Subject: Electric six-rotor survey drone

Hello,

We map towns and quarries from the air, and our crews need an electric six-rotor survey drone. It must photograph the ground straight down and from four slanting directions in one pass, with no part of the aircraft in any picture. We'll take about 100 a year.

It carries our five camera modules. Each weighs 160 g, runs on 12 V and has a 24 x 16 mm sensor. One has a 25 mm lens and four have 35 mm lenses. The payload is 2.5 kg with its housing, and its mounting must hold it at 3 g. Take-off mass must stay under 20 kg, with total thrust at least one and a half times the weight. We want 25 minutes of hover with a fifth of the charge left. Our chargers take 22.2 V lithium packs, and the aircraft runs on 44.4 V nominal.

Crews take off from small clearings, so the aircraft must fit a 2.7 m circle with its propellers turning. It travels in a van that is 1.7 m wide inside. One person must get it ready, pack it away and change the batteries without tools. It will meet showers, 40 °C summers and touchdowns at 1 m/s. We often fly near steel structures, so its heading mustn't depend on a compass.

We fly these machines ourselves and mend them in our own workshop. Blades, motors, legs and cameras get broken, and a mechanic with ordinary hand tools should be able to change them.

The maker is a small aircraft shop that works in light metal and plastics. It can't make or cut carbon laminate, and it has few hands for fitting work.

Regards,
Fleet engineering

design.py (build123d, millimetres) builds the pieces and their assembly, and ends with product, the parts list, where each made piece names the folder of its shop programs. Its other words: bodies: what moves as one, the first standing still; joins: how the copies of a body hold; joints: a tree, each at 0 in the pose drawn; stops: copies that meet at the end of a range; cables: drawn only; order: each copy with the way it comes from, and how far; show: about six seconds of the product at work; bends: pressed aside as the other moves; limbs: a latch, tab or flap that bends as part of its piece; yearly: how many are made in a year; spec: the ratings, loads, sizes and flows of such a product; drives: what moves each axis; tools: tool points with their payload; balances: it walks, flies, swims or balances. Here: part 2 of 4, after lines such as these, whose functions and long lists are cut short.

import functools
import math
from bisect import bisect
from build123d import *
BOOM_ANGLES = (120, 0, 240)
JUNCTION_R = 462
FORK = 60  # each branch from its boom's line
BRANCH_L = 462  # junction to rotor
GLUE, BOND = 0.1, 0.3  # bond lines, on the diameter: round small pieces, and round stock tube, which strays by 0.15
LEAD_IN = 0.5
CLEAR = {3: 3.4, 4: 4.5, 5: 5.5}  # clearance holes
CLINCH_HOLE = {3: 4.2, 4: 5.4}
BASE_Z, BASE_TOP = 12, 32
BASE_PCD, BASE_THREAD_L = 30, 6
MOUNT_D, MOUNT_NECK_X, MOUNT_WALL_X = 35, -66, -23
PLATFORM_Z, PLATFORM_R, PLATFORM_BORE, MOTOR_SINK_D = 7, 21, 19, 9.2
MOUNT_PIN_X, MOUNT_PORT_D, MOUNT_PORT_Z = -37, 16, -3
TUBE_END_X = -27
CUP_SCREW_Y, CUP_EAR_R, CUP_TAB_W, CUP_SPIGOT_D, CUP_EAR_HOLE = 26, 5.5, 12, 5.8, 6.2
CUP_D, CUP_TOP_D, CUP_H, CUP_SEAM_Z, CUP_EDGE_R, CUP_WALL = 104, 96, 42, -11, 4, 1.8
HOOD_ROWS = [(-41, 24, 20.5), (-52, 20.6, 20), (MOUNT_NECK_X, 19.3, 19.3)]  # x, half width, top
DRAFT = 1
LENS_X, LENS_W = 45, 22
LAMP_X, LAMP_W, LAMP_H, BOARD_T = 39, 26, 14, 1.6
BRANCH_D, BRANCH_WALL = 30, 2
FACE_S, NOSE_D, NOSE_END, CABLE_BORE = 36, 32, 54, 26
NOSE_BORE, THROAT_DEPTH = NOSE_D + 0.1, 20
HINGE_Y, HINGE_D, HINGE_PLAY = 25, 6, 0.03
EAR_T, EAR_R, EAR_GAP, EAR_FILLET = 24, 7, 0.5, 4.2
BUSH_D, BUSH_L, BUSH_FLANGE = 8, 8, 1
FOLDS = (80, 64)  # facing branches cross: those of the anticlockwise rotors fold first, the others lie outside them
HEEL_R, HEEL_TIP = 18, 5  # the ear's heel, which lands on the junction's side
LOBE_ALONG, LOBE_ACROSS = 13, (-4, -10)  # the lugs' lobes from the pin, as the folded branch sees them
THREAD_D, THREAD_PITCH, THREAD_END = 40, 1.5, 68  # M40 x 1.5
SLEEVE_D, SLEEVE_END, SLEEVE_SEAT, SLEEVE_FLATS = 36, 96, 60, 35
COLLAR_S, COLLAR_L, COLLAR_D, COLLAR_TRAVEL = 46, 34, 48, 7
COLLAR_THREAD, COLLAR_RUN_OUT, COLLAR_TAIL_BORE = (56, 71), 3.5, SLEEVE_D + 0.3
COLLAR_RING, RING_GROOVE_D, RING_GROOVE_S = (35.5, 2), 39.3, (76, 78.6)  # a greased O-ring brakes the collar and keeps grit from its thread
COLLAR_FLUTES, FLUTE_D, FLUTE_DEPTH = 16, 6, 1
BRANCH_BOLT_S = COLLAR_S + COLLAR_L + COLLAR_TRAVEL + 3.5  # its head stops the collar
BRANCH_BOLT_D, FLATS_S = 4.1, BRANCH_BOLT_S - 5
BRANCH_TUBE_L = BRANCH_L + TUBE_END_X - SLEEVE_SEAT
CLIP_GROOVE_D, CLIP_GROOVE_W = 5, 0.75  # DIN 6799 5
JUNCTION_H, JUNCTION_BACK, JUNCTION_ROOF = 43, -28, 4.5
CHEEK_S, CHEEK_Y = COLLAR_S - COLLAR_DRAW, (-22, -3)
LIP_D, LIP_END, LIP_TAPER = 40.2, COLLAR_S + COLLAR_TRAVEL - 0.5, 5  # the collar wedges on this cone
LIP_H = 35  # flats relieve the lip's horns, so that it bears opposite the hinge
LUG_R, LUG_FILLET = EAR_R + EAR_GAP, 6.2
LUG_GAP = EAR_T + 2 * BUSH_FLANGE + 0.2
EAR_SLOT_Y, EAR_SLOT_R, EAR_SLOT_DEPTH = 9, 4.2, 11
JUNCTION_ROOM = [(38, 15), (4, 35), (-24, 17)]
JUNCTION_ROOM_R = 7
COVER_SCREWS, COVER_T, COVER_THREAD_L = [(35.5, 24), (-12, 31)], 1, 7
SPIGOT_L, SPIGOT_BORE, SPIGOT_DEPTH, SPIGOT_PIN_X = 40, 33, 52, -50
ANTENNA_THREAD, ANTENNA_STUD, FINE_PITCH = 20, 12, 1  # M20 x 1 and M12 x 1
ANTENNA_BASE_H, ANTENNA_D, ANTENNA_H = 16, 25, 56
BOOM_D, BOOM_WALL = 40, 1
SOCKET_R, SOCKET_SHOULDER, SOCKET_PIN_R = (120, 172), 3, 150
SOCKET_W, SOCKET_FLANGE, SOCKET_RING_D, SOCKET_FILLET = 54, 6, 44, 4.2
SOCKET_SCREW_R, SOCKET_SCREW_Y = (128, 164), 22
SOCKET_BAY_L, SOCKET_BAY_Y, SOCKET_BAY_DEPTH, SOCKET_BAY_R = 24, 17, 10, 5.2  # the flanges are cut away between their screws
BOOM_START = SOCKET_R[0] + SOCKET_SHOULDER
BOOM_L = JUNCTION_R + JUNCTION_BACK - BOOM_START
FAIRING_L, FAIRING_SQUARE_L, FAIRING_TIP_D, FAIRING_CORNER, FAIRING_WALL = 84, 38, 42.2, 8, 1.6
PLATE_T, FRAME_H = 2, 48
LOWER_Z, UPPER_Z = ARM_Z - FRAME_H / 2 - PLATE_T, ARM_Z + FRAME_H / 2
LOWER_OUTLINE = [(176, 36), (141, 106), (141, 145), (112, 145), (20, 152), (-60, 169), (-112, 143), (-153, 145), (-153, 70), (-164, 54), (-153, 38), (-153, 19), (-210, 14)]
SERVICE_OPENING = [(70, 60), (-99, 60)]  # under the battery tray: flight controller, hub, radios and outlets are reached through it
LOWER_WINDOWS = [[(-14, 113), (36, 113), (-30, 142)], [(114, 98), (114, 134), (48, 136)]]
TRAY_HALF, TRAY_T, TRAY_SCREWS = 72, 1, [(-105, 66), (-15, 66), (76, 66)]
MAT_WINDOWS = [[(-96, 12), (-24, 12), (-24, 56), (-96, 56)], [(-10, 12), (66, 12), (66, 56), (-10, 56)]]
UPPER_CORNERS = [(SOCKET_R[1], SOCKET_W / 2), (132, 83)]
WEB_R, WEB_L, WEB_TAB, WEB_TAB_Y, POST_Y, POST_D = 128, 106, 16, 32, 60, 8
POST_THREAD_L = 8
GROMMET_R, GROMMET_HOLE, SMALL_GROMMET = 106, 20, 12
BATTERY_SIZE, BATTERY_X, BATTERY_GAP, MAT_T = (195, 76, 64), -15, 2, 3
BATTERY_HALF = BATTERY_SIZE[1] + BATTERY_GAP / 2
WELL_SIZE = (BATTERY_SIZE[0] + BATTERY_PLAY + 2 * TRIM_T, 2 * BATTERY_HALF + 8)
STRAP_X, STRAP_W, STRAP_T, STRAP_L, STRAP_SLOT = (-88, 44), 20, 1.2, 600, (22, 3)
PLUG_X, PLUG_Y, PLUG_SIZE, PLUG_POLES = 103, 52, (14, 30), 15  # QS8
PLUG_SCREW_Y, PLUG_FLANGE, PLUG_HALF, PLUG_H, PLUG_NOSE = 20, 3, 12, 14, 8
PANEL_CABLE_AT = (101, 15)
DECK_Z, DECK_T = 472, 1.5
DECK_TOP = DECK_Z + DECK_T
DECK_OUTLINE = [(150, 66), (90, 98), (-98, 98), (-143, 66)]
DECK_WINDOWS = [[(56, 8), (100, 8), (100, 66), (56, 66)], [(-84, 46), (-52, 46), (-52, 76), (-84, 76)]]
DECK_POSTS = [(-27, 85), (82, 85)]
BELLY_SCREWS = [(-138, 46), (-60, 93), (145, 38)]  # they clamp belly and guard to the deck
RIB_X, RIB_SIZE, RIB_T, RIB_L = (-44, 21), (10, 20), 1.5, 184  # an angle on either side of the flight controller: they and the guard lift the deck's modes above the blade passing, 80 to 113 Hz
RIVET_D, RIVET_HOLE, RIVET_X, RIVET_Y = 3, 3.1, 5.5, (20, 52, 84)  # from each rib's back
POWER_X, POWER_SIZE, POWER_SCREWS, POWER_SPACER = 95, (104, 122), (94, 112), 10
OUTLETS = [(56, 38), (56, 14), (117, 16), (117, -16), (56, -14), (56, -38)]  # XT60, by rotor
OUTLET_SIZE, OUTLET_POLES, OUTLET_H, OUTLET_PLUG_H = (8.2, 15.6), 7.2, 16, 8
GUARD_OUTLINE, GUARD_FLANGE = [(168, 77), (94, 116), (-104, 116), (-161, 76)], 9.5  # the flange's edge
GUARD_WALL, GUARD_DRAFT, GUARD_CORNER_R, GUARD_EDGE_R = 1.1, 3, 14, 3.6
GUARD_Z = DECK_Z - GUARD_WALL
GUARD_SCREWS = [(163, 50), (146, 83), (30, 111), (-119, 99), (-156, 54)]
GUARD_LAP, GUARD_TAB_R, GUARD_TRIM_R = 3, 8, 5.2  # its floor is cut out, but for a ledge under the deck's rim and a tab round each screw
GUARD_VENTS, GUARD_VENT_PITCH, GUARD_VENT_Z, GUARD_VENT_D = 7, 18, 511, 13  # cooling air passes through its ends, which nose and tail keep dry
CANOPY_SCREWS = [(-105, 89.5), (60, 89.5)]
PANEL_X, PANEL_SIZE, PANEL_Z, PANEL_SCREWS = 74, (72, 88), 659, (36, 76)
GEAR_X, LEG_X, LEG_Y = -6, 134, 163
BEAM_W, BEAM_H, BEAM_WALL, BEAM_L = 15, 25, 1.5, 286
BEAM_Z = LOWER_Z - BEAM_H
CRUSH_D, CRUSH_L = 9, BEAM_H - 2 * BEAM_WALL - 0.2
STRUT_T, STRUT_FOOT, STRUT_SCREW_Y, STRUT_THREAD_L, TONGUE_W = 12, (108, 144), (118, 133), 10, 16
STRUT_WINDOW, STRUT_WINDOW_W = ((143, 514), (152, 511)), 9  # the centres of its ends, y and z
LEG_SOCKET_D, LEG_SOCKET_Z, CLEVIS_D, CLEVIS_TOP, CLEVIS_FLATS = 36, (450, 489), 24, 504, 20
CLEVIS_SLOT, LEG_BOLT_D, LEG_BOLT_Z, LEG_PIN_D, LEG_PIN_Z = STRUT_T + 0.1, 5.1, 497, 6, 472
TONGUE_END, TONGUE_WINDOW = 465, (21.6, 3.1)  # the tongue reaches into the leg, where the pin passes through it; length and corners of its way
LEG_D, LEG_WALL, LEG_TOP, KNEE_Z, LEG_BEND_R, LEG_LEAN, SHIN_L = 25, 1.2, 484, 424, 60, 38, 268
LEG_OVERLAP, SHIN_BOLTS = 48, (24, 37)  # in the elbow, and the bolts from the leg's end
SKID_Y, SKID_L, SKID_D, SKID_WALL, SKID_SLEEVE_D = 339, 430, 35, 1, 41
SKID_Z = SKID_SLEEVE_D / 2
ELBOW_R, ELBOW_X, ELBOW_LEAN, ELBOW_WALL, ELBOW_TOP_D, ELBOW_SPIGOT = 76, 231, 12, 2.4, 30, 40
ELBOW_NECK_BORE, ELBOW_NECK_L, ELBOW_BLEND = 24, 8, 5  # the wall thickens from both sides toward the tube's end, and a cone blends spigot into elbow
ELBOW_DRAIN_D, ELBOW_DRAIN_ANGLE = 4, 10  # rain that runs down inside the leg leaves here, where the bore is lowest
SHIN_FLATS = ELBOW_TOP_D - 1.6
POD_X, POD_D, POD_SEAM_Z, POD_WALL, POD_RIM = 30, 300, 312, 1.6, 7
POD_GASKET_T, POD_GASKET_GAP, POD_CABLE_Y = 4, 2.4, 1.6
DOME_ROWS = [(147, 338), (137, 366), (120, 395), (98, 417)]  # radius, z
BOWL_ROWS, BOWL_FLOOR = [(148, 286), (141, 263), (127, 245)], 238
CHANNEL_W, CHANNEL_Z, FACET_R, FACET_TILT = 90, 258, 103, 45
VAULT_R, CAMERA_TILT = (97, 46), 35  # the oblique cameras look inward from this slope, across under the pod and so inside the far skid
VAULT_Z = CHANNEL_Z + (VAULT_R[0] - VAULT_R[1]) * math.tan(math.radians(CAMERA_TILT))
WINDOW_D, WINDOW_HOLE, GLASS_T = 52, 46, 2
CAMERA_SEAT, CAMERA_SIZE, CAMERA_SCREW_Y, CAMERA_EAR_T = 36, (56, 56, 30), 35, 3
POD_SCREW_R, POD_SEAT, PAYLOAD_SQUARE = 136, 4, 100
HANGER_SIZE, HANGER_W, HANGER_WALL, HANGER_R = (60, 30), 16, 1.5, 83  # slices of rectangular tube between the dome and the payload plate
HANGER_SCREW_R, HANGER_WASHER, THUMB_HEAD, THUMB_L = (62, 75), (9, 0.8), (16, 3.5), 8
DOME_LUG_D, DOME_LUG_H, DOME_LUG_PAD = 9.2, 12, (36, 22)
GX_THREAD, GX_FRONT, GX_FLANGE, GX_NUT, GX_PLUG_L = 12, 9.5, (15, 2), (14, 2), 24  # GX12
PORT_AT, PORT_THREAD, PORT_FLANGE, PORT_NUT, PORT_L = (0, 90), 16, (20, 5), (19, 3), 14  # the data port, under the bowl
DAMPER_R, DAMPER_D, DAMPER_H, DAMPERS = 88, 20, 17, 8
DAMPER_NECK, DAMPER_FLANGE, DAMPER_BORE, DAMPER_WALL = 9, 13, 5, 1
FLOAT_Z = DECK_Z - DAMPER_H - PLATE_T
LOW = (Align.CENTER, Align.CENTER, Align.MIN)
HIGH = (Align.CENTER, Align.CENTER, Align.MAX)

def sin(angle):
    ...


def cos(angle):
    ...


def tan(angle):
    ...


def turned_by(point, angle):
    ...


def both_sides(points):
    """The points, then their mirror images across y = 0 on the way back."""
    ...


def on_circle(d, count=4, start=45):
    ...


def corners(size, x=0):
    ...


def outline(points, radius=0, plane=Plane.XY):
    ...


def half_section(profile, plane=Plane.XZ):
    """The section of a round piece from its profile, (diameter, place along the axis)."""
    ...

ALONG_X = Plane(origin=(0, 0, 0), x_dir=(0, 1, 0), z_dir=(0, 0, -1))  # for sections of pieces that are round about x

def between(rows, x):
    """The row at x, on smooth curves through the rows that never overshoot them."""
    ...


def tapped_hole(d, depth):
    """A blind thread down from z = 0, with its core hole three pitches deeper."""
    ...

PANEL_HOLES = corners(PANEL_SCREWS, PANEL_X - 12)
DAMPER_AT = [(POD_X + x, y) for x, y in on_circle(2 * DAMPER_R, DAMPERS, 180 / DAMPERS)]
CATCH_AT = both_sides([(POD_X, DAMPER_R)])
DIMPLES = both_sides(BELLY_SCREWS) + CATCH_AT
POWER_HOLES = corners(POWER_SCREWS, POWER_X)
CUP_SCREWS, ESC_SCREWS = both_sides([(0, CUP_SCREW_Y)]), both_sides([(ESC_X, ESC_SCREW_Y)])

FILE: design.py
def make_motor_mount():
    with BuildPart() as mount:
        with BuildSketch(Plane.YZ.offset(MOUNT_NECK_X)):
            Circle(MOUNT_D / 2)
        extrude(amount=MOUNT_WALL_X - MOUNT_NECK_X)
        with BuildSketch(Plane.XY.offset(PLATFORM_Z)) as platform:
            side = [(PLATFORM_R, 13), (CUP_EAR_R, CUP_SCREW_Y + CUP_EAR_R), (-CUP_EAR_R, CUP_SCREW_Y + CUP_EAR_R), (MOUNT_WALL_X, MOUNT_D / 2)]
            Polygon(*both_sides(side), align=None)
            fillet(platform.vertices().filter_by(lambda corner: corner.X > MOUNT_WALL_X + 1), 5)
        extrude(amount=BASE_Z - PLATFORM_Z)
        bore = [(BRANCH_D + BOND + 1, MOUNT_NECK_X), (BRANCH_D + BOND, MOUNT_NECK_X + LEAD_IN), (BRANCH_D + BOND, TUBE_END_X)]
        revolve(half_section([(0, MOUNT_NECK_X), *bore, (0, TUBE_END_X)], ALONG_X), Axis.X, mode=Mode.SUBTRACT)
        with BuildSketch(Plane.YZ.offset(TUBE_END_X)), Locations((0, MOUNT_PORT_Z)):
            Circle(MOUNT_PORT_D / 2)
        extrude(amount=MOUNT_WALL_X - TUBE_END_X, mode=Mode.SUBTRACT)
        with Locations((0, 0, BASE_Z)):
            Hole(PLATFORM_BORE / 2)
            with Locations(*CUP_SCREWS):
                Hole(CUP_EAR_HOLE / 2)
            with Locations(*ESC_SCREWS):
                Hole(3 / 2)
        with Locations(*(Location((x, y, PLATFORM_Z), (180, 0, 0)) for x, y in on_circle(BASE_PCD))):
            CounterSinkHole(CLEAR[4] / 2, MOTOR_SINK_D / 2, BASE_Z - PLATFORM_Z, 90)
        with Locations(Location((MOUNT_PIN_X, 0, 0), (90, 0, 0))):
            Cylinder(4 / 2, 2 * MOUNT_D, mode=Mode.SUBTRACT)
    return mount.part


CUP_TOP, CUP_SLOPE = CUP_H / 2, (CUP_D - CUP_TOP_D) / (CUP_H / 2 - CUP_SEAM_Z)
CUP_MOUTH = CUP_TOP_D - 2 * CUP_WALL
ARCH_R = MOUNT_D / 2 + 0.2


def arch(x, half, top):
    """The hood's section: round over the tube, with drafted sides down to the seam."""
    foot = half - CUP_SEAM_Z * tan(DRAFT)
    with BuildSketch(Plane.YZ.offset(x)) as section:
        with BuildLine():
            Polyline((-half, 0), (-foot, CUP_SEAM_Z), (foot, CUP_SEAM_Z), (half, 0))
            if top < half:
                EllipticalCenterArc((0, 0), half, top, start_angle=0, arc_size=180)
            else:
                ThreePointArc((half, 0), (0, top), (-half, 0))
        make_face()
    return section.sketch


def pod_shell_room():
    """What the core forms: the cone under the tabs, and the tunnel for the mount."""
    low, high = (CUP_D - 2 * CUP_WALL - CUP_SLOPE * (z - CUP_SEAM_Z) for z in (CUP_SEAM_Z, BASE_Z))
    with BuildPart() as room:
        with Locations((0, 0, CUP_SEAM_Z)):
            Cone(low / 2, high / 2, BASE_Z - CUP_SEAM_Z, align=LOW)
        extrude(arch(-CUP_MOUTH / 2 + 6, ARCH_R, ARCH_R), CUP_D / 2, dir=(-1, 0, 0))
    return room.part


def make_pod_shell():
    with BuildPart() as shell:
        with Locations((0, 0, CUP_SEAM_Z)):
            Cone(CUP_D / 2, CUP_TOP_D / 2, CUP_TOP - CUP_SEAM_Z, align=LOW)
        loft([arch(*row) for row in HOOD_ROWS])
        with Locations((0, 0, CUP_TOP)):
            Cone(CUP_MOUTH / 2 - 0.15, CUP_MOUTH / 2, CUP_TOP - BASE_Z, align=HIGH, mode=Mode.SUBTRACT)
        with BuildSketch(Plane.XY.offset(BASE_Z)):  # two tabs lie on the mount's ears
            with Locations(*both_sides([(0, CUP_SCREW_Y + 12)])):
                RectangleRounded(CUP_TAB_W, 32, 4)
            Circle(CUP_MOUTH / 2 + 1, mode=Mode.INTERSECT)
        extrude(amount=CUP_WALL)
        add(pod_shell_room(), mode=Mode.SUBTRACT)
        with Locations(*((x, y, BASE_Z) for x, y in CUP_SCREWS)):  # their screw bosses reach down through the ears
            Cone(CUP_SPIGOT_D / 2 + 0.1, CUP_SPIGOT_D / 2, 3, align=LOW)
            Cone(CUP_SPIGOT_D / 2 - 0.05, CUP_SPIGOT_D / 2 + 0.05, BASE_Z - PLATFORM_Z - 0.1, align=HIGH)
            Cylinder(2.3 / 2, 2 * (BASE_Z - PLATFORM_Z), mode=Mode.SUBTRACT)
    return shell.part


def pod_dish_form(depth):
    with BuildPart() as form:
        with Locations((0, 0, CUP_SEAM_Z)):
            Cone(CUP_D / 2 - depth - 0.4, CUP_D / 2 - depth, CUP_SEAM_Z + CUP_TOP - depth, align=HIGH)
        fillet(form.edges().sort_by(Axis.Z)[0], CUP_EDGE_R - depth)
    return form.part


CUP_FLOOR, CUP_SCREW_Z = CUP_WALL - CUP_TOP, PLATFORM_Z - 2
LAMP_Z = CUP_FLOOR + LAMP_H / 2


def pod_dish_wells():
    with BuildPart() as wells:
        with Locations(*((x, y, -CUP_TOP) for x, y in CUP_SCREWS)):
            Cone(3.7, 3.2, CUP_SCREW_Z + CUP_TOP, align=LOW)
    return wells.part


def make_pod_dish():  # the seam round the pod lets both halves be moulded
    with BuildPart() as dish:
        add(pod_dish_form(0))
        add(pod_dish_form(CUP_WALL), mode=Mode.SUBTRACT)
        with Locations(*((x, y, CUP_FLOOR) for x, y in CUP_SCREWS)):
            Cone(5.1, 4.6, PLATFORM_Z - CUP_FLOOR, align=LOW)
        with BuildSketch(Plane.XY.offset(CUP_FLOOR)):  # guides for the lamp board
            with Locations(*both_sides([(LAMP_X + BOARD_T / 2, LAMP_W / 2)])):
                Rectangle(BOARD_T + 3, 3.2)
            with Locations((LAMP_X + BOARD_T / 2, 0)):
                Rectangle(BOARD_T + 0.2, LAMP_W + 0.2, mode=Mode.SUBTRACT)
        extrude(amount=3)
        add(pod_dish_wells(), mode=Mode.SUBTRACT)
        with Locations(*((x, y, PLATFORM_Z) for x, y in CUP_SCREWS)):
            Hole(3.2 / 2)
        with BuildSketch(Plane.YZ.offset(-CUP_D / 2 + 8)):
            Circle(ARCH_R)
        extrude(amount=-10, mode=Mode.SUBTRACT)
        with BuildSketch(Plane.XY.offset(-CUP_TOP)):
            with Locations((LENS_X, 0)):
                Rectangle(CUP_D, LENS_W + 2 * GLUE, align=(Align.MIN, Align.CENTER))
            with Locations(*((-18, y) for y in (-30, -10, 10, 30))):  # cooling air and drains
                SlotOverall(16, 3)
        extrude(amount=CUP_H / 2, mode=Mode.SUBTRACT)
    return dish.part


def make_lamp_lens():
    with BuildPart() as lens:
        add(pod_dish_form(0))
        with Locations((LENS_X, 0, CUP_SEAM_Z - 0.2)):
            Box(CUP_D, LENS_W, CUP_H, align=(Align.MIN, Align.CENTER, Align.MAX), mode=Mode.INTERSECT)
    return lens.part


def board(size, holes=(), d=3.2, radius=1):
    with BuildPart() as part:
        with BuildSketch():
            RectangleRounded(*size, radius)
            if holes:
                with Locations(*holes):
                    Circle(d / 2, mode=Mode.SUBTRACT)
        extrude(amount=BOARD_T)
    return part.part


def make_lamp_board():
    return board((LAMP_W, LAMP_H))


def make_power_board():
    with BuildPart() as part:
        add(board(POWER_SIZE, corners(POWER_SCREWS), radius=3))
        with Locations(*((x - POWER_X, y + pole * OUTLET_POLES / 2) for x, y in OUTLETS for pole in (1, -1))):
            Hole(4.5 / 2)
        with Locations(*both_sides([(PLUG_X - POWER_X, PLUG_Y)])):
            Hole(4.4 / 2)
    return part.part


def make_panel_board():
    return board(PANEL_SIZE, [(x - PANEL_X, y) for x, y in PANEL_HOLES], 2.7, 3)


# ---------------------------------------------------------------- Arms


def tube(d, wall, length, cross_holes):
    """Along x from 0; each cross hole is (x, diameter, turn about x from upright)."""
    with BuildPart() as part:
        with BuildSketch(Plane.YZ):
            Circle(d / 2)
            Circle(d / 2 - wall, mode=Mode.SUBTRACT)
        extrude(amount=length)
        for x, hole, turn in cross_holes:
            with Locations(Location((x, 0, 0), (turn, 0, 0))):
                Cylinder(hole / 2, 2 * d, mode=Mode.SUBTRACT)
    return part.part


BRANCH_HOLES = [(BRANCH_BOLT_S - SLEEVE_SEAT, BRANCH_BOLT_D, 0), (BRANCH_L + MOUNT_PIN_X - SLEEVE_SEAT, 4, 90)]
BOOM_HOLES = [(SOCKET_PIN_R - BOOM_START, 5, 0), (JUNCTION_R + SPIGOT_PIN_X - BOOM_START, 5, 0)]


def make_branch_tube():  # stock carbon tube, like the boom's; the cross holes are drilled through the bonded fittings
    return tube(BRANCH_D, BRANCH_WALL, BRANCH_TUBE_L, BRANCH_HOLES)


def make_boom_tube():
    return tube(BOOM_D, BOOM_WALL, BOOM_L, BOOM_HOLES)


HINGE = (FACE_S, HINGE_Y)
HINGES = both_sides([turned_by(HINGE, FORK)])
SIDE_ANGLE = 180 - FORK + math.degrees(math.atan2(HINGES[0][1] - JUNCTION_H / 2, HINGES[0][0] - JUNCTION_BACK))  # the junction's side, from the open branch
HEEL_ANGLE = SIDE_ANGLE - FOLDS[0]
SLEEVE_OUTSIDE = [(NOSE_D, FACE_S), (NOSE_D, NOSE_END), (THREAD_D - 2.4, NOSE_END), (THREAD_D, NOSE_END + 1.2), (THREAD_D, THREAD_END - 1.2), (THREAD_D - 2.4, THREAD_END),
                  (SLEEVE_D, THREAD_END), (SLEEVE_D, SLEEVE_END - 1), (SLEEVE_D - 2, SLEEVE_END)]
SLEEVE_INSIDE = [(CABLE_BORE, FACE_S), (CABLE_BORE, SLEEVE_SEAT), (BRANCH_D + BOND, SLEEVE_SEAT), (BRANCH_D + BOND, SLEEVE_END - LEAD_IN), (BRANCH_D + BOND + 1, SLEEVE_END)]


def from_hinge(point, angle=0):
    x, y = turned_by(point, angle)
    return (FACE_S + x, HINGE_Y + y)


def ear_plan():
    """The hinge's ear; its heel lands flat on the junction's side when the branch is folded."""
    heel = [from_hinge(point, HEEL_ANGLE) for point in ((HEEL_R - 0.5, 0.4 - HEEL_TIP), (HEEL_R, 0))]
    with BuildSketch() as plan:
        Polygon(from_hinge((-EAR_R, 0)), from_hinge((-EAR_R, -EAR_R)), from_hinge((0, -EAR_R)), (FACE_S, 0), (CHEEK_S, 0), (CHEEK_S, heel[0][1] - 2), *heel, HINGE, align=None)
        with Locations(HINGE):
            Circle(EAR_R)
        fillet(plan.vertices().sort_by_distance(from_hinge((EAR_R, 0), HEEL_ANGLE))[0], EAR_FILLET)
    return plan.sketch


def make_branch_sleeve():
    with BuildPart() as sleeve:
        revolve(half_section([(0, FACE_S), *SLEEVE_OUTSIDE, (0, SLEEVE_END)], ALONG_X), Axis.X)
        extrude(ear_plan(), EAR_T / 2, both=True)
        with BuildSketch(Plane.YZ.offset(FACE_S)) as root:
            Circle(NOSE_D / 2)
            Rectangle(HINGE_Y, EAR_T, align=(Align.MIN, Align.CENTER))
            fillet(root.vertices().filter_by(lambda corner: 1 < corner.X < NOSE_D / 2 - 1), EAR_FILLET)
        extrude(amount=CHEEK_S - FACE_S)
        revolve(half_section([(0, FACE_S), *SLEEVE_INSIDE, (0, SLEEVE_END)], ALONG_X), Axis.X, mode=Mode.SUBTRACT)
        with Locations((FLATS_S, 0, 0)), Locations((0, 0, SLEEVE_FLATS / 2 + 1), (0, 0, -SLEEVE_FLATS / 2 - 1)):
            Box(SLEEVE_D, SLEEVE_D, 2, align=(Align.MIN, Align.CENTER, Align.CENTER), mode=Mode.SUBTRACT)
        with Locations(HINGE):
            Hole(BUSH_D / 2)
        with Locations((BRANCH_BOLT_S, 0)):
            Hole(BRANCH_BOLT_D / 2)
    return sleeve.part


def lip_d(s):
    return LIP_D + 2 * (LIP_END - s) * tan(LIP_TAPER)


COLLAR_END = COLLAR_S + COLLAR_L
COLLAR_OUTSIDE = [(COLLAR_D - 2, COLLAR_S), (COLLAR_D, COLLAR_S + 1), (COLLAR_D, COLLAR_END - 8), (COLLAR_D - 5, COLLAR_END)]
COLLAR_CORE_D, COLLAR_TAIL_S = THREAD_D - 1.082 * THREAD_PITCH, COLLAR_THREAD[1] + COLLAR_RUN_OUT
COLLAR_INSIDE = [(lip_d(COLLAR_S) + 1, COLLAR_S), (lip_d(COLLAR_S + LEAD_IN), COLLAR_S + LEAD_IN), (LIP_D, LIP_END), (LIP_D, COLLAR_THREAD[0]), (THREAD_D, COLLAR_THREAD[0]),
                 (THREAD_D, COLLAR_THREAD[1]), (COLLAR_CORE_D, COLLAR_THREAD[1]), (COLLAR_CORE_D, COLLAR_TAIL_S), (COLLAR_TAIL_BORE, COLLAR_TAIL_S), (COLLAR_TAIL_BORE, COLLAR_END)]
FLUTES = on_circle(COLLAR_D + FLUTE_D - 2 * FLUTE_DEPTH, COLLAR_FLUTES, 180 / COLLAR_FLUTES)


def make_lock_collar():
    with BuildPart() as collar:
        revolve(half_section(COLLAR_OUTSIDE + COLLAR_INSIDE[::-1], ALONG_X), Axis.X)
        with BuildSketch(Plane.YZ.offset(RING_GROOVE_S[0])):
            Circle(RING_GROOVE_D / 2)
        extrude(amount=RING_GROOVE_S[1] - RING_GROOVE_S[0], mode=Mode.SUBTRACT)
        with BuildSketch(Plane.YZ.offset(COLLAR_S)), Locations(*FLUTES):
            Circle(FLUTE_D / 2)
        extrude(amount=COLLAR_L, mode=Mode.SUBTRACT)
    return collar.part


PIN_GROOVE_Z = (-JUNCTION_H / 2 - 0.1 - CLIP_GROOVE_W, -JUNCTION_H / 2 - 0.1)
PIN_END, PIN_TOP = PIN_GROOVE_Z[0] - 1.65, JUNCTION_H / 2 + 2
PIN_OUTSIDE = [(HINGE_D - HINGE_PLAY - 1, PIN_END), (HINGE_D - HINGE_PLAY, PIN_END + LEAD_IN), (HINGE_D - HINGE_PLAY, JUNCTION_H / 2), (10, JUNCTION_H / 2), (10, PIN_TOP - LEAD_IN), (9, PIN_TOP)]


def make_hinge_pin():
    with BuildPart() as pin:
        revolve(half_section([(0, PIN_END), *PIN_OUTSIDE, (0, PIN_TOP)]), Axis.Z)
        revolve(half_section([(CLIP_GROOVE_D, PIN_GROOVE_Z[0]), (10, PIN_GROOVE_Z[0]), (10, PIN_GROOVE_Z[1]), (CLIP_GROOVE_D, PIN_GROOVE_Z[1])]), Axis.Z, mode=Mode.SUBTRACT)
    return pin.part


BRANCH_SEATS = [Rot(0, 0, FORK), Rot(0, 0, -FORK) * Rot(180, 0, 0)]  # the second branch is the first, turned over
SPIGOT_D = BOOM_D - 2 * BOOM_WALL - BOND


def lug_lobe(fold):
    """Screwed forward on the folded branch, the collar seats on this lobe and holds the heel on its stop."""
    flat = [(LOBE_ALONG, across) for across in LOBE_ACROSS[::-1]]
    tangents = [turned_by((LUG_R, 0), math.degrees(math.atan2(y, x) + way_round * math.acos(LUG_R / math.hypot(x, y)))) for (x, y), way_round in zip(flat, (-1, 1))]
    return [from_hinge(point, fold) for point in (tangents[0], *flat, tangents[1])]


def junction_plan():
    lug_foot = [(FACE_S, HINGE_Y - LUG_R), (FACE_S + 2.2, HINGE_Y - LUG_R), (FACE_S + 4, HINGE_Y - LUG_R + 1.2)]
    sides, crooks = [], []
    for hand, fold in zip((1, -1), FOLDS):  # the branch that folds less lands on a raised pad
        pad = [from_hinge((HEEL_R + 1, 0), HEEL_ANGLE + fold)] if fold < FOLDS[0] else []
        side = [(CHEEK_S, CHEEK_Y[0]), (CHEEK_S, CHEEK_Y[1]), (FACE_S, CHEEK_Y[1]), *lug_foot, *lug_lobe(fold), HINGE, *pad, from_hinge((LUG_R, 0), HEEL_ANGLE + fold)]
        *side, crook = [(x, hand * y) for x, y in (turned_by(point, FORK) for point in side)]
        sides += [*side, (JUNCTION_BACK, hand * JUNCTION_H / 2)][::hand]
        crooks.append(crook)
    with BuildSketch() as plan:
        Polygon(*sides, align=None)
        with Locations(*HINGES):
            Circle(LUG_R)
        fillet([plan.vertices().sort_by_distance(crook)[0] for crook in crooks], LUG_FILLET)
    return plan.sketch


def junction_room():
    return outline(both_sides(JUNCTION_ROOM), JUNCTION_ROOM_R)


def make_junction():
    with BuildPart() as lip:  # the half ring that the collar slides over
        revolve(half_section([(0, CHEEK_S), (lip_d(CHEEK_S), CHEEK_S), (LIP_D, LIP_END), (0, LIP_END)], ALONG_X), Axis.X)
        split(bisect_by=Plane.XZ.offset(-CHEEK_Y[1]))
        Box(2 * LIP_END, 2 * LIP_D, LIP_H, mode=Mode.INTERSECT)
    with BuildPart() as seat:  # room for the sleeve's nose, its ear and the cables
        with BuildSketch(Plane.YZ.offset(FACE_S)):
            Circle(NOSE_BORE / 2)
        extrude(amount=LIP_END - FACE_S)
        with BuildSketch(Plane.YZ.offset(FACE_S)):
            Circle(CABLE_BORE / 2)
        extrude(amount=-THROAT_DEPTH)
        with BuildSketch(Plane.YZ.offset(FACE_S - EAR_SLOT_DEPTH)), Locations((EAR_SLOT_Y, 0)):
            RectangleRounded(2 * HINGE_Y, LUG_GAP, EAR_SLOT_R, align=(Align.MIN, Align.CENTER))
        extrude(amount=LIP_END - FACE_S + EAR_SLOT_DEPTH)
    with BuildPart() as junction:
        extrude(junction_plan(), JUNCTION_H / 2, both=True)
        with BuildSketch(Plane.YZ.offset(JUNCTION_BACK)):
            Circle(SPIGOT_D / 2)
        extrude(amount=-SPIGOT_L)
        chamfer(junction.edges().sort_by(Axis.X)[0], LEAD_IN)
        with Locations(*BRANCH_SEATS):
            add(lip.part)
            add(seat.part, mode=Mode.SUBTRACT)
        with BuildSketch(Plane.XY.offset(-JUNCTION_H / 2)):
            add(junction_room())
        extrude(amount=JUNCTION_H - JUNCTION_ROOF, mode=Mode.SUBTRACT)
        with BuildSketch(Plane.YZ.offset(JUNCTION_BACK - SPIGOT_L)):
            Circle(SPIGOT_BORE / 2)
        extrude(amount=SPIGOT_DEPTH, mode=Mode.SUBTRACT)
        Hole(ANTENNA_THREAD / 2)
        with Locations(*HINGES):
            Hole(HINGE_D / 2)
        with Locations((SPIGOT_PIN_X, 0)):
            Hole(5 / 2)
        with Locations(*(Location((x, y, -JUNCTION_H / 2), (180, 0, 0)) for x, y in both_sides(COVER_SCREWS))):
            add(tapped_hole(3, COVER_THREAD_L), mode=Mode.SUBTRACT)
    return junction.part


def plate(shape, holes, thick=PLATE_T):
    """A flat piece from z = 0 up; holes are {diameter: places}."""
    with BuildPart() as part:
        with BuildSketch():
            add(shape)
            for d, places in holes.items():
                with Locations(*places):
                    Circle(d / 2, mode=Mode.SUBTRACT)
        extrude(amount=thick, dir=(0, 0, 1))
    return part.part


def make_junction_cover():
    return plate(outline(both_sides([(41, 29.5), (22, 29.5), (0, 37), (-11, 37), (-27, 21)]), 3), {CLEAR[3]: both_sides(COVER_SCREWS)}, COVER_T)


ANTENNA_BASE_OUTSIDE = [(ANTENNA_THREAD - 1.4, -7), (ANTENNA_THREAD, -6.3), (ANTENNA_THREAD, -1.6), (ANTENNA_THREAD - 1.6, -1.6), (ANTENNA_THREAD - 1.6, 0),
                        (46, 0), (46, 1.5), (35, 9), (34, ANTENNA_BASE_H - 2), (30, ANTENNA_BASE_H)]


def make_antenna_base():
    with BuildPart() as base:
        revolve(half_section([(ANTENNA_STUD, -7), *ANTENNA_BASE_OUTSIDE, (ANTENNA_STUD, ANTENNA_BASE_H)]), Axis.Z)
    return base.part


def fairing_form(depth):
    sections = []
    for x, size, radius in ((-2 * depth, JUNCTION_H, FAIRING_CORNER), (-FAIRING_SQUARE_L, JUNCTION_H, FAIRING_CORNER), (-FAIRING_L, FAIRING_TIP_D, FAIRING_TIP_D / 2 - 0.5)):
        with BuildSketch(Plane.YZ.offset(x)) as section:
            RectangleRounded(size - 2 * depth, size - 2 * depth, radius - depth)
        sections.append(section.sketch)
    with BuildPart() as form:
        loft(sections, ruled=True)
    return form.part


def make_boom_fairing():
    with BuildPart() as fairing:
        add(fairing_form(0))
        add(fairing_form(FAIRING_WALL), mode=Mode.SUBTRACT)
        with BuildSketch(Plane.YZ):
            Circle((BOOM_D + BOND) / 2)
        extrude(amount=-FAIRING_L, mode=Mode.SUBTRACT)
    return fairing.part


SOCKET_SCREWS = [(r, y) for r in SOCKET_SCREW_R for y in (SOCKET_SCREW_Y, -SOCKET_SCREW_Y)]


def socket_bays(side):
    with BuildSketch(Plane.XY.offset(side * FRAME_H / 2)) as bays:
        with Locations(*both_sides([(sum(SOCKET_SCREW_R) / 2, SOCKET_BAY_Y + SOCKET_BAY_L / 2)])):
            RectangleRounded(SOCKET_BAY_L, SOCKET_BAY_L, SOCKET_BAY_R)
    return bays.sketch


def make_boom_socket():
    length, waist = SOCKET_R[1] - SOCKET_R[0], FRAME_H / 2 - SOCKET_FLANGE
    with BuildPart() as socket:
        with BuildSketch(Plane.YZ.offset(SOCKET_R[0])) as section:
            Circle(SOCKET_RING_D / 2)
            with Locations((0, waist + SOCKET_FLANGE / 2), (0, -waist - SOCKET_FLANGE / 2)):
                Rectangle(SOCKET_W, SOCKET_FLANGE)
            fillet(section.vertices().filter_by(lambda corner: abs(corner.X) < SOCKET_W / 2 - 1), SOCKET_FILLET)
        extrude(amount=length)
        bore = [(BOOM_D - 3, SOCKET_R[0]), (BOOM_D - 3, BOOM_START), (BOOM_D + BOND, BOOM_START), (BOOM_D + BOND, SOCKET_R[1] - LEAD_IN), (BOOM_D + BOND + 1, SOCKET_R[1])]
        revolve(half_section([(0, SOCKET_R[0]), *bore, (0, SOCKET_R[1])], ALONG_X), Axis.X, mode=Mode.SUBTRACT)
        for side in (1, -1):
            with Locations(*((x, y, side * (waist + SOCKET_FLANGE / 2)) for x, y in SOCKET_SCREWS)):
                Cylinder(4 / 2, SOCKET_FLANGE + 4, mode=Mode.SUBTRACT)
            extrude(socket_bays(side), SOCKET_BAY_DEPTH, dir=(0, 0, -side), mode=Mode.SUBTRACT)
        with Locations((SOCKET_PIN_R, 0)):
            Hole(5 / 2)
    return socket.part




def round_the_frame(points, start=0):
    return [turned_by(point, start + angle) for angle in BOOM_ANGLES for point in points]


SOCKET_HOLES = round_the_frame(SOCKET_SCREWS)
FRAME_POSTS = round_the_frame(both_sides([(WEB_R, POST_Y)]), 60)
PLUGS = both_sides([(PLUG_X, PLUG_Y)])
PLUG_SCREWS = [(x, y + side * PLUG_SCREW_Y) for x, y in PLUGS for side in (1, -1)]
GROMMETS = round_the_frame([(GROMMET_R, 0)]) + PLUGS

LEGS = [(GEAR_X + end * LEG_X, side) for end in (-1, 1) for side in (1, -1)]
STRUT_SCREWS = [(x, side * y) for x, side in LEGS for y in STRUT_SCREW_Y]


def web_slots():
    with BuildSketch() as slots:
        with PolarLocations(WEB_R, 3, 60), Locations((0, WEB_TAB_Y), (0, -WEB_TAB_Y)):
            Rectangle(PLATE_T + 0.2, WEB_TAB + 0.2)
    return slots.sketch


def pierced(edge, radius, windows, window_r=8):
    """A plate's outline with its lightening windows, both given for one side."""
    with BuildSketch() as shape:
        add(outline(both_sides(edge), radius))
        for window in windows:
            add(outline(window, window_r), mode=Mode.SUBTRACT)
            add(outline([(x, -y) for x, y in reversed(window)], window_r), mode=Mode.SUBTRACT)
    return shape.sketch


def make_lower_plate():
    with BuildSketch() as shape:
        add(pierced(LOWER_OUTLINE, 6, LOWER_WINDOWS, 6))
        add(outline(both_sides(SERVICE_OPENING), 12), mode=Mode.SUBTRACT)
        add(web_slots(), mode=Mode.SUBTRACT)
        with Locations(*((x, side * (BATTERY_HALF + STRAP_T / 2)) for x in STRAP_X for side in (1, -1))):
            RectangleRounded(*STRAP_SLOT, 1, mode=Mode.SUBTRACT)
    return plate(shape.sketch, {CLEAR[4]: SOCKET_HOLES, CLEAR[3]: FRAME_POSTS + both_sides(DECK_POSTS), CLEAR[5]: STRUT_SCREWS, CLINCH_HOLE[3]: both_sides(TRAY_SCREWS + GUARD_SCREWS), GROMMET_HOLE: GROMMETS})


def make_upper_plate():
    with BuildSketch() as shape:
        add(outline([turned_by(point, angle) for angle in sorted(BOOM_ANGLES) for point in ((x, side * y) for side in (-1, 1) for x, y in UPPER_CORNERS[::side])], 4))
        add(web_slots(), mode=Mode.SUBTRACT)
        with Locations((BATTERY_X, 0)):
            RectangleRounded(*WELL_SIZE, 4, mode=Mode.SUBTRACT)
        with Locations(*PLUGS):
            RectangleRounded(PLUG_SIZE[0] + 0.6, PLUG_SIZE[1] + 0.6, 1, mode=Mode.SUBTRACT)
    return plate(shape.sketch, {CLEAR[4]: SOCKET_HOLES, CLEAR[3]: FRAME_POSTS + both_sides(CANOPY_SCREWS), CLINCH_HOLE[3]: PLUG_SCREWS, SMALL_GROMMET: [PANEL_CABLE_AT]})


def make_side_web():
    half = FRAME_H / 2
    with BuildSketch() as shape:
        Rectangle(WEB_L, FRAME_H)
        with Locations((WEB_TAB_Y, 0), (-WEB_TAB_Y, 0)):
            Rectangle(WEB_TAB, FRAME_H + 2 * PLATE_T - 0.4)
        add(outline([(-24, 7 - half), (24, 7 - half), (0, half - 5)], 3), mode=Mode.SUBTRACT)
        for side in (1, -1):
            add(outline([(side * 9, half - 7), (side * 32, 7 - half), (side * 46, 7 - half), (side * 46, half - 7)][::side], 3), mode=Mode.SUBTRACT)
    return plate(shape.sketch, {})


def post(length):
    with BuildPart() as part:
        Cylinder(POST_D / 2, length, align=LOW)
        chamfer(part.edges().filter_by(GeomType.CIRCLE), LEAD_IN)
        with Locations((0, 0, length), Location((0, 0, 0), (180, 0, 0))):
            add(tapped_hole(3, POST_THREAD_L), mode=Mode.SUBTRACT)
    return part.part


def make_frame_post():
    return post(FRAME_H)


def make_deck_post():
    return post(LOWER_Z - DECK_TOP)


RIB_HOLES = both_sides([(RIVET_X, y) for y in RIVET_Y])
RIB_RIVETS = [(back + way_in * x, y) for back, way_in in zip(RIB_X, (1, -1)) for x, y in RIB_HOLES]


def make_equipment_deck():
    holes = {DAMPER_NECK: DAMPER_AT, CLINCH_HOLE[4]: CATCH_AT, CLINCH_HOLE[3]: both_sides(BELLY_SCREWS), CLEAR[3]: both_sides(DECK_POSTS) + POWER_HOLES, RIVET_HOLE: RIB_RIVETS, SMALL_GROMMET: [(POD_X, 0)]}
    return plate(pierced(DECK_OUTLINE, 10, DECK_WINDOWS, 6), holes, DECK_T)


def make_deck_rib():
    with BuildPart() as rib:
        with BuildSketch(Plane.XZ):
            Rectangle(RIB_SIZE[0], RIB_T, align=Align.MIN)
            Rectangle(RIB_T, RIB_SIZE[1], align=Align.MIN)
        extrude(amount=RIB_L / 2, both=True)
        with Locations(*((x, y, RIB_T) for x, y in RIB_HOLES)):
            Hole(RIVET_HOLE / 2)
    return rib.part


def guard_plan(z, depth):
    with BuildSketch(Plane.XY.offset(z)) as plan:
        Polygon(*both_sides(GUARD_OUTLINE), align=None)
        offset(amount=-GUARD_FLANGE - depth - (LOWER_Z - z) * tan(GUARD_DRAFT), kind=Kind.INTERSECTION)
        fillet(plan.vertices(), GUARD_CORNER_R - depth)
    return plan.sketch


def guard_form(depth):
    """The guard's tub as a solid, depth under its skin: at the wall's depth it is the forming tool."""
    with BuildPart() as form:
        loft([guard_plan(z, depth) for z in (GUARD_Z + depth, LOWER_Z)], ruled=True)
        fillet(form.faces().sort_by(Axis.Z)[0].edges(), GUARD_EDGE_R - depth)
    return form.part


def guard_rim():
    return outline(both_sides(GUARD_OUTLINE), GUARD_CORNER_R + GUARD_FLANGE, Plane.XY.offset(LOWER_Z))


def guard_notches():
    """For both beams, and in the flange for the heads of the rear boom socket's screws."""
    with BuildSketch(Plane.XY.offset(LOWER_Z)) as notches:
        with Locations(*((GEAR_X + end * LEG_X, 0) for end in (-1, 1))):
            SlotOverall(BEAM_L, BEAM_W + 2, rotation=90)
        with Locations((GUARD_OUTLINE[0][0] - GUARD_FLANGE + 1, 0)):
            RectangleRounded(2 * GUARD_FLANGE, 2 * (SOCKET_SCREW_Y + GUARD_TAB_R), GUARD_TRIM_R, align=(Align.MIN, Align.CENTER))
    return notches.sketch


def guard_opening():
    with BuildSketch(Plane.XY.offset(GUARD_Z)) as opening:
        add(outline(both_sides(DECK_OUTLINE), 10))
        offset(amount=-GUARD_LAP)
        with Locations(*DIMPLES):
            Circle(GUARD_TAB_R, mode=Mode.SUBTRACT)
        fillet(opening.vertices().filter_by(lambda corner: any(abs(math.dist((corner.X, corner.Y), at) - GUARD_TAB_R) < 0.01 for at in DIMPLES)), GUARD_TRIM_R)
    return opening.sketch


GUARD_HOLES = [(LOWER_Z, CLEAR[3], both_sides(GUARD_SCREWS)), (DECK_Z, CLEAR[3], both_sides(BELLY_SCREWS)), (DECK_Z, CLEAR[4], CATCH_AT)]  # top, diameter, places
GUARD_VENT_Y = [(k - (GUARD_VENTS - 1) / 2) * GUARD_VENT_PITCH for k in range(GUARD_VENTS)]


def make_deck_guard():  # it keeps the rain that falls into the belly off the electronics, and braces the deck; it slides up once the plugs are in
    with BuildPart() as guard:
        add(guard_form(0))
        extrude(guard_rim(), GUARD_WALL, dir=(0, 0, -1))
        add(guard_form(GUARD_WALL), mode=Mode.SUBTRACT)
        extrude(guard_notches(), BEAM_H + 1, dir=(0, 0, -1), mode=Mode.SUBTRACT)
        extrude(guard_opening(), GUARD_WALL, dir=(0, 0, 1), mode=Mode.SUBTRACT)
        for z, d, places in GUARD_HOLES:
            with Locations(*((x, y, z) for x, y in places)):
                Hole(d / 2, 2 * GUARD_WALL)
        with BuildSketch(Plane.YZ), Locations(*((y, GUARD_VENT_Z) for y in GUARD_VENT_Y)):
            Circle(GUARD_VENT_D / 2)
        extrude(amount=GUARD_OUTLINE[0][0], both=True, mode=Mode.SUBTRACT)
    return guard.part


BATTERY_ENDS = (BATTERY_X + BATTERY_SIZE[0] / 2, BATTERY_X - BATTERY_SIZE[0] / 2)


def make_battery_tray():  # the lid of the service opening
    return plate(outline(both_sides([(x, TRAY_HALF) for x in BATTERY_ENDS]), 5), {CLEAR[3]: both_sides(TRAY_SCREWS)}, TRAY_T)


def make_battery_mat():
    return plate(pierced([(x, TRAY_HALF + 1) for x in BATTERY_ENDS], 3, MAT_WINDOWS, 6), {7: both_sides(TRAY_SCREWS)}, MAT_T)


# ---------------------------------------------------------------- Landing gear

BEAM_HOLES = {CLEAR[5]: [side * y for side in (1, -1) for y in STRUT_SCREW_Y], CLEAR[4]: [SOCKET_SCREW_Y, -SOCKET_SCREW_Y]}


def make_gear_beam():
    with BuildPart() as beam:
        with BuildSketch(Plane.XZ), Locations((0, BEAM_H / 2)):
            Rectangle(BEAM_W, BEAM_H)
            Rectangle(BEAM_W - 2 * BEAM_WALL, BEAM_H - 2 * BEAM_WALL, mode=Mode.SUBTRACT)
        extrude(amount=BEAM_L / 2, both=True)
        for d, places in BEAM_HOLES.items():
            with Locations(*((0, y) for y in places)):
                Hole(d / 2)
    return beam.part


def make_crush_sleeve():  # inside the beam at each screw, so that the screw clamps through solid metal
    with BuildPart() as sleeve:
        Cylinder(CRUSH_D / 2, CRUSH_L, align=LOW)
        Hole(CLEAR[5] / 2)
    return sleeve.part


def strut_window():
    start, end = map(Vector, STRUT_WINDOW)
    with BuildSketch(Plane.YZ) as window:
        SlotCenterPoint((start + end) / 2, end, STRUT_WINDOW_W)
    return window.sketch


def make_leg_strut():
    inner, outer, foot = LEG_Y - TONGUE_W / 2, LEG_Y + TONGUE_W / 2, LEG_SOCKET_Z[1]
    side = [(STRUT_FOOT[0], BEAM_Z), (STRUT_FOOT[0], BEAM_Z - 13), (inner, foot + 11), (inner, TONGUE_END), (outer, TONGUE_END), (outer, foot + 18), (STRUT_FOOT[1], BEAM_Z)]
    with BuildPart() as strut:
        with BuildSketch(Plane.YZ) as shape:
            Polygon(*side, align=None)
            fillet(shape.vertices().filter_by(lambda corner: foot < corner.Y < BEAM_Z - 1), 6)
            chamfer(shape.vertices().group_by(Axis.Y)[0], 2)
            for z, d in ((LEG_BOLT_Z, LEG_BOLT_D), (LEG_PIN_Z, LEG_PIN_D)):
                with Locations((LEG_Y, z)):
                    Circle(d / 2, mode=Mode.SUBTRACT)
        extrude(amount=STRUT_T / 2, both=True)
        extrude(strut_window(), STRUT_T / 2, both=True, mode=Mode.SUBTRACT)
        with Locations(*((0, y, BEAM_Z) for y in STRUT_SCREW_Y)):
            add(tapped_hole(5, STRUT_THREAD_L), mode=Mode.SUBTRACT)
    return strut.part


LEG_SOCKET_OUTSIDE = [(LEG_SOCKET_D - 3, LEG_SOCKET_Z[0]), (LEG_SOCKET_D, LEG_SOCKET_Z[0] + 1.5), (LEG_SOCKET_D, LEG_TOP), (CLEVIS_D, LEG_SOCKET_Z[1]), (CLEVIS_D, CLEVIS_TOP - 2), (CLEVIS_D - 4, CLEVIS_TOP)]
LEG_SOCKET_INSIDE = [(LEG_D + BOND + 1, LEG_SOCKET_Z[0]), (LEG_D + BOND, LEG_SOCKET_Z[0] + LEAD_IN), (LEG_D + BOND, LEG_TOP)]


def tongue_window():
    with BuildSketch() as window:
        RectangleRounded(CLEVIS_SLOT, *TONGUE_WINDOW)
    return window.sketch


def make_leg_socket():
    with BuildPart() as socket:
        revolve(half_section([*LEG_SOCKET_OUTSIDE, (0, CLEVIS_TOP), (0, LEG_TOP), *LEG_SOCKET_INSIDE[::-1]]), Axis.Z)
        with BuildSketch(Plane.XY.offset(LEG_SOCKET_Z[1])):
            Rectangle(CLEVIS_SLOT, LEG_SOCKET_D)
            with Locations(((CLEVIS_FLATS + 10) / 2, 0), (-(CLEVIS_FLATS + 10) / 2, 0)):
                Rectangle(10, LEG_SOCKET_D)
        extrude(amount=CLEVIS_TOP - LEG_SOCKET_Z[1], mode=Mode.SUBTRACT)
        extrude(tongue_window(), LEG_SOCKET_Z[1], mode=Mode.SUBTRACT)
        for z, d in ((LEG_BOLT_Z, LEG_BOLT_D), (LEG_PIN_Z, LEG_PIN_D)):
            with Locations(Location((0, 0, z), (0, 90, 0))):
                Cylinder(d / 2, 2 * LEG_SOCKET_D, mode=Mode.SUBTRACT)
    return socket.part


def on_shin(length):
    """On the leg's lower straight, from the knee; the leg leans toward +x."""
    return Vector(length * sin(LEG_LEAN), 0, KNEE_Z - length * cos(LEG_LEAN))


KNEE_CUT = LEG_BEND_R * tan(LEG_LEAN / 2)
SHIN_ACROSS = Vector(cos(LEG_LEAN), 0, sin(LEG_LEAN))
LEG_HOLES = [*((Vector(0, 0, LEG_PIN_Z), LEG_PIN_D, Vector(cos(45), hand * sin(45), 0)) for hand in (1, -1)), *((on_shin(SHIN_L - back), 4.1, SHIN_ACROSS) for back in SHIN_BOLTS)]  # a pin hole for either hand


def make_leg():
    with BuildPart() as leg:
        with BuildLine():
            FilletPolyline((0, 0, LEG_TOP), (0, 0, KNEE_Z), on_shin(SHIN_L), radius=LEG_BEND_R)
        with BuildSketch(Plane.XY.offset(LEG_TOP)):
            Circle(LEG_D / 2)
            Circle(LEG_D / 2 - LEG_WALL, mode=Mode.SUBTRACT)
        sweep()
        for at, d, along in LEG_HOLES:
            with Locations(Plane(at, z_dir=along)):
                Cylinder(d / 2, LEG_D + 2, mode=Mode.SUBTRACT)
    return leg.part


LEG_SEAT = Pos(LEG_X, LEG_Y, 0) * Rot(0, 0, 45)  # each leg leans out on the diagonal


def shin_plane(length):
    """Square to the starboard rear leg, looking up it; x is its bolt's axis."""
    return Plane(LEG_SEAT * Plane(on_shin(length), x_dir=SHIN_ACROSS, z_dir=on_shin(0) - on_shin(1)).location)


def on_elbow(angle):
    return Vector(ELBOW_X + ELBOW_R * sin(angle), SKID_Y, SKID_Z) + Vector(0, -sin(ELBOW_LEAN), cos(ELBOW_LEAN)) * (ELBOW_R * (1 - cos(angle)))


def elbow_plane(side):
    """The plane that a rear elbow nearly lies in, x along its chord; it is the piece's own."""
    low, middle, high = (Vector(p.X, side * p.Y, p.Z) for p in (Vector(SKID_L / 2, SKID_Y, SKID_Z), on_elbow(75), shin_plane(SHIN_L - LEG_OVERLAP).origin))
    return Plane(low, x_dir=high - low, z_dir=(high - low).cross(middle - low))


def make_skid_elbow_right():
    start, seat, around = Vector(SKID_L / 2 + ELBOW_BLEND, SKID_Y, SKID_Z), shin_plane(SHIN_L), [on_elbow(angle) for angle in (30, 60, 90)]
    path = Edge.make_spline([start, *around, shin_plane(SHIN_L + 50).origin, seat.origin], [Vector(1, 0, 0), seat.z_dir])
    places = [Plane(path.position_at(k / 14), x_dir=Vector(0, 1, 0).cross(path.tangent_at(k / 14)), z_dir=path.tangent_at(k / 14)) for k in range(15)]
    widths = [between([(0, SKID_D), (6, SKID_D + 1), (9, SKID_D - 1), (14, ELBOW_TOP_D)], k)[1] for k in range(15)]
    walls = [between([(0, (SKID_D - ELBOW_NECK_BORE) / 2), (3, ELBOW_WALL), (13, ELBOW_WALL), (14, 1.5 * ELBOW_WALL)], k)[1] for k in range(15)]
    spigot, tip = SKID_D - 2 * SKID_WALL - BOND, -ELBOW_BLEND - ELBOW_SPIGOT
    neck = [(SKID_D, 0), (spigot, -ELBOW_BLEND), (spigot, tip + LEAD_IN), (spigot - 2 * LEAD_IN, tip), (spigot - 1.5 * ELBOW_WALL, tip), (ELBOW_NECK_BORE, -ELBOW_NECK_L), (ELBOW_NECK_BORE, 0)]
    with BuildPart() as elbow:
        add(Solid.make_loft([Wire.make_circle(d / 2, place) for d, place in zip(widths, places)]))
        add(Solid.make_loft([Wire.make_circle(d / 2 - wall, place) for d, wall, place in zip(widths, walls, places)]), mode=Mode.SUBTRACT)
        revolve(half_section(neck, Plane(start, x_dir=(0, 0, 1), z_dir=(0, 1, 0))), Axis(start, (1, 0, 0)))
        with BuildSketch(seat):
            Circle((ELBOW_TOP_D - 0.4) / 2)
            Circle((LEG_D + BOND) / 2, mode=Mode.SUBTRACT)
        extrude(amount=LEG_OVERLAP)
        with Locations(*(shin_plane(SHIN_L - back).location * Rot(0, 90, 0) for back in SHIN_BOLTS)):
            Cylinder(4.3 / 2, 2 * ELBOW_TOP_D, mode=Mode.SUBTRACT)
            with Locations((0, 0, SHIN_FLATS / 2 + 1), (0, 0, -SHIN_FLATS / 2 - 1)):
                Cylinder(5, 2, mode=Mode.SUBTRACT)
        with BuildSketch(Plane(on_elbow(ELBOW_DRAIN_ANGLE))):
            Circle(ELBOW_DRAIN_D / 2)
        extrude(amount=-SKID_D, mode=Mode.SUBTRACT)
    with BuildPart() as laid_flat:
        add(elbow_plane(1).to_local_coords(elbow.part))
    return laid_flat.part


def make_skid_elbow_left():
    with BuildPart() as elbow:
        add(mirror(make_skid_elbow_right(), Plane.XY, mode=Mode.PRIVATE))
    return elbow.part


def make_skid_tube():
    return tube(SKID_D, SKID_WALL, SKID_L, [])


def make_skid_sleeve():
    return tube(SKID_SLEEVE_D, (SKID_SLEEVE_D - SKID_D) / 2, SKID_L, [])


# ---------------------------------------------------------------- Camera pod, about its own axis

POD_SCREWS = on_circle(2 * POD_SCREW_R, start=0)
PAYLOAD_HOLES = corners((PAYLOAD_SQUARE, PAYLOAD_SQUARE))  # payload face: four M4 on a 100 square
DOME_Z, DOME_TOP = POD_SEAM_Z + POD_GASKET_GAP, FLOAT_Z - HANGER_SIZE[1]
HANGER_SCREWS = [place for r in HANGER_SCREW_R for place in on_circle(2 * r)]
DOME_HOLES = {GX_THREAD + 0.5: [(0, 0)], CLEAR[3]: HANGER_SCREWS}
THUMB_R = math.hypot(*PAYLOAD_HOLES[0])
CAMERA_SEATS = [Pos(0, 0, VAULT_Z) * Rot(0, 0, 45)]  # the sensors' long sides lie along y of each seat
CAMERA_SEATS += [Rot(0, 0, 45 + 90 * k) * Pos(sum(VAULT_R) / 2, 0, (CHANNEL_Z + VAULT_Z) / 2) * Rot(0, CAMERA_TILT, 0) for k in range(4)]
CAMERA_SCREWS = both_sides([(0, CAMERA_SCREW_Y)])


def pod_form(rim_z, rows, end_z, depth):
    """A dome or bowl as a solid, from its rim through the rows to its flat end, depth under the skin."""
    way = math.copysign(1, end_z - rim_z)
    skin = Edge.make_spline([Vector(r, 0, z) for r, z in ((POD_D / 2, rim_z), *rows, (rows[-1][0] - 18, end_z))], [Vector(0, 0, way), Vector(-1, 0, 0)])
    points = [skin.position_at(k / 12) + skin.tangent_at(k / 12).cross(Vector(0, way * depth, 0)) for k in range(13)]
    with BuildPart() as form:
        with BuildSketch(Plane.XZ):
            with BuildLine():
                Spline(*((p.X, p.Z) for p in points), tangents=((0, way), (-1, 0)))
                Polyline((points[-1].X, points[-1].Z), (0, points[-1].Z), (0, rim_z), (points[0].X, rim_z))
            make_face()
        revolve(axis=Axis.Z)
    return form.part


def make_camera_dome():
    with BuildPart() as dome:
        add(pod_form(DOME_Z, DOME_ROWS, DOME_TOP, 0))
        add(pod_form(DOME_Z, DOME_ROWS, DOME_TOP, POD_WALL), mode=Mode.SUBTRACT)
        for d, places in DOME_HOLES.items():
            with Locations(*((x, y, DOME_TOP) for x, y in places)):
                Hole(d / 2, 2 * POD_WALL)
    return dome.part


def make_dome_lug():  # its pad is bonded inside the dome, and its boss takes a heat-set insert M4
    wide, high = DOME_LUG_PAD
    with BuildPart() as lug:
        with Locations((POD_D / 2, 0, DOME_Z + 1)):
            Box(POD_D / 4, wide, high, align=LOW)
        add(pod_form(DOME_Z, DOME_ROWS, DOME_TOP, 2 * POD_WALL), mode=Mode.SUBTRACT)
        gusset = [(POD_SCREW_R, DOME_Z + 1), (POD_D / 2, DOME_Z + 1), (POD_D / 2, DOME_Z + high + 1), (POD_SCREW_R, POD_SEAM_Z + DOME_LUG_H - 1)]
        extrude(outline(gusset, plane=Plane.XZ), POD_WALL, both=True)
        add(pod_form(DOME_Z, DOME_ROWS, DOME_TOP, POD_WALL + BOND / 2), mode=Mode.INTERSECT)
        with Locations((POD_SCREW_R, 0, POD_SEAM_Z)):
            Cylinder(DOME_LUG_D / 2, DOME_LUG_H, align=LOW)
            Cylinder(5 / 2, high, align=LOW, mode=Mode.SUBTRACT)
    return lug.part


def make_pod_hanger():  # fingers reach its thumb screw from both open sides
    with BuildPart() as hanger:
        with BuildSketch(Plane.XZ), Locations((HANGER_R, (DOME_TOP + FLOAT_Z) / 2)):
            Rectangle(*HANGER_SIZE)
            Rectangle(*(size - 2 * HANGER_WALL for size in HANGER_SIZE), mode=Mode.SUBTRACT)
        extrude(amount=HANGER_W / 2, both=True)
        with Locations((THUMB_R, 0, FLOAT_Z)):
            Hole(CLEAR[4] / 2, HANGER_WALL)
        with Locations(*((r, 0, DOME_TOP + HANGER_WALL) for r in HANGER_SCREW_R)):
            Hole(CLEAR[3] / 2, HANGER_WALL)
    return hanger.part


def channels(depth):
    """The cross-shaped recess under the bowl: it opens toward the rim, and rises to a vault in the middle."""
    knee, mitre = FACET_R - depth * tan(FACET_TILT / 2), depth * tan(CAMERA_TILT / 2)
    half = [(knee + 60, 200), (knee + 60, CHANNEL_Z + depth + 60 * tan(FACET_TILT)), (knee, CHANNEL_Z + depth), (VAULT_R[0] + mitre, CHANNEL_Z + depth), (VAULT_R[1] + mitre, VAULT_Z + depth)]
    side = [*half, *((-r, z) for r, z in reversed(half))]
    with BuildPart() as cross:
        for angle in (45, 135):
            extrude(outline(side, plane=Plane.XZ.rotated((0, 0, angle))), CHANNEL_W / 2 + depth, both=True)
    return cross.part


def make_camera_bowl():
    rows, floor = BOWL_ROWS, BOWL_FLOOR
    with BuildPart() as room:
        add(pod_form(POD_SEAM_Z, rows, floor, POD_WALL))
        add(channels(POD_WALL), mode=Mode.SUBTRACT)
    with BuildPart() as inside:  # the screws' wells
        with Locations(*((x, y, POD_SEAM_Z) for x, y in POD_SCREWS)):
            Cylinder(6, POD_SEAM_Z - floor, align=HIGH)
        add(pod_form(POD_SEAM_Z, rows, floor, POD_WALL / 2), mode=Mode.INTERSECT)
        add(channels(POD_WALL / 2), mode=Mode.SUBTRACT)
    with BuildPart() as bowl:
        add(pod_form(POD_SEAM_Z, rows, floor, 0))
        add(channels(0), mode=Mode.SUBTRACT)
        add(room.part, mode=Mode.SUBTRACT)
        revolve(half_section([(POD_D - 2 * inset, POD_SEAM_Z - down) for inset, down in ((1, 0), (POD_RIM, 0), (POD_RIM, 2), (1, 6))]), Axis.Z)
        add(inside.part)
        with Locations(*CAMERA_SEATS):
            with Locations(*((x, y, POD_WALL / 2) for x, y in CAMERA_SCREWS)):
                Cone(5, 3.5, CAMERA_SEAT - POD_WALL / 2, align=LOW)
            with Locations(*((x, y, CAMERA_SEAT) for x, y in CAMERA_SCREWS)):
                Cylinder(2.3 / 2, 10, align=HIGH, mode=Mode.SUBTRACT)
            Cylinder(WINDOW_HOLE / 2, 2 * POD_WALL + 1, mode=Mode.SUBTRACT)
        with Locations(*((x, y, POD_SEAM_Z - POD_SEAT) for x, y in POD_SCREWS)):
            Cylinder(4.3, POD_SEAM_Z - floor, align=HIGH, mode=Mode.SUBTRACT)
            Cylinder(CLEAR[4] / 2, 10, mode=Mode.SUBTRACT)
        with Locations((*PORT_AT, floor)):
            Cylinder((PORT_THREAD + 0.3) / 2, 4 * POD_WALL, mode=Mode.SUBTRACT)
    return bowl.part


def make_bowl_gasket():  # closed-cell silicone sponge, 20 kPa at a quarter's squeeze: soft enough for the thin shells to press it between their screws
    with BuildSketch() as shape:
        Circle(POD_D / 2 + 0.5)
    return plate(shape.sketch, {POD_D - 2 * POD_RIM: [(0, 0)]}, POD_GASKET_T)


def make_payload_plate():
    with BuildSketch() as shape:
        RegularPolygon(DAMPER_R + 12, DAMPERS, rotation=180 / DAMPERS)
        fillet(shape.vertices(), 12)
        with Locations((0, DAMPER_R), (0, -DAMPER_R)):
            RectangleRounded(24, 24, 8)
    holes = {2 * DAMPER_R - 54: [(0, 0)], DAMPER_NECK: [(x - POD_X, y) for x, y in DAMPER_AT], CLINCH_HOLE[4]: PAYLOAD_HOLES, 11: [(x - POD_X, y) for x, y in CATCH_AT]}
    return plate(shape.sketch, holes)
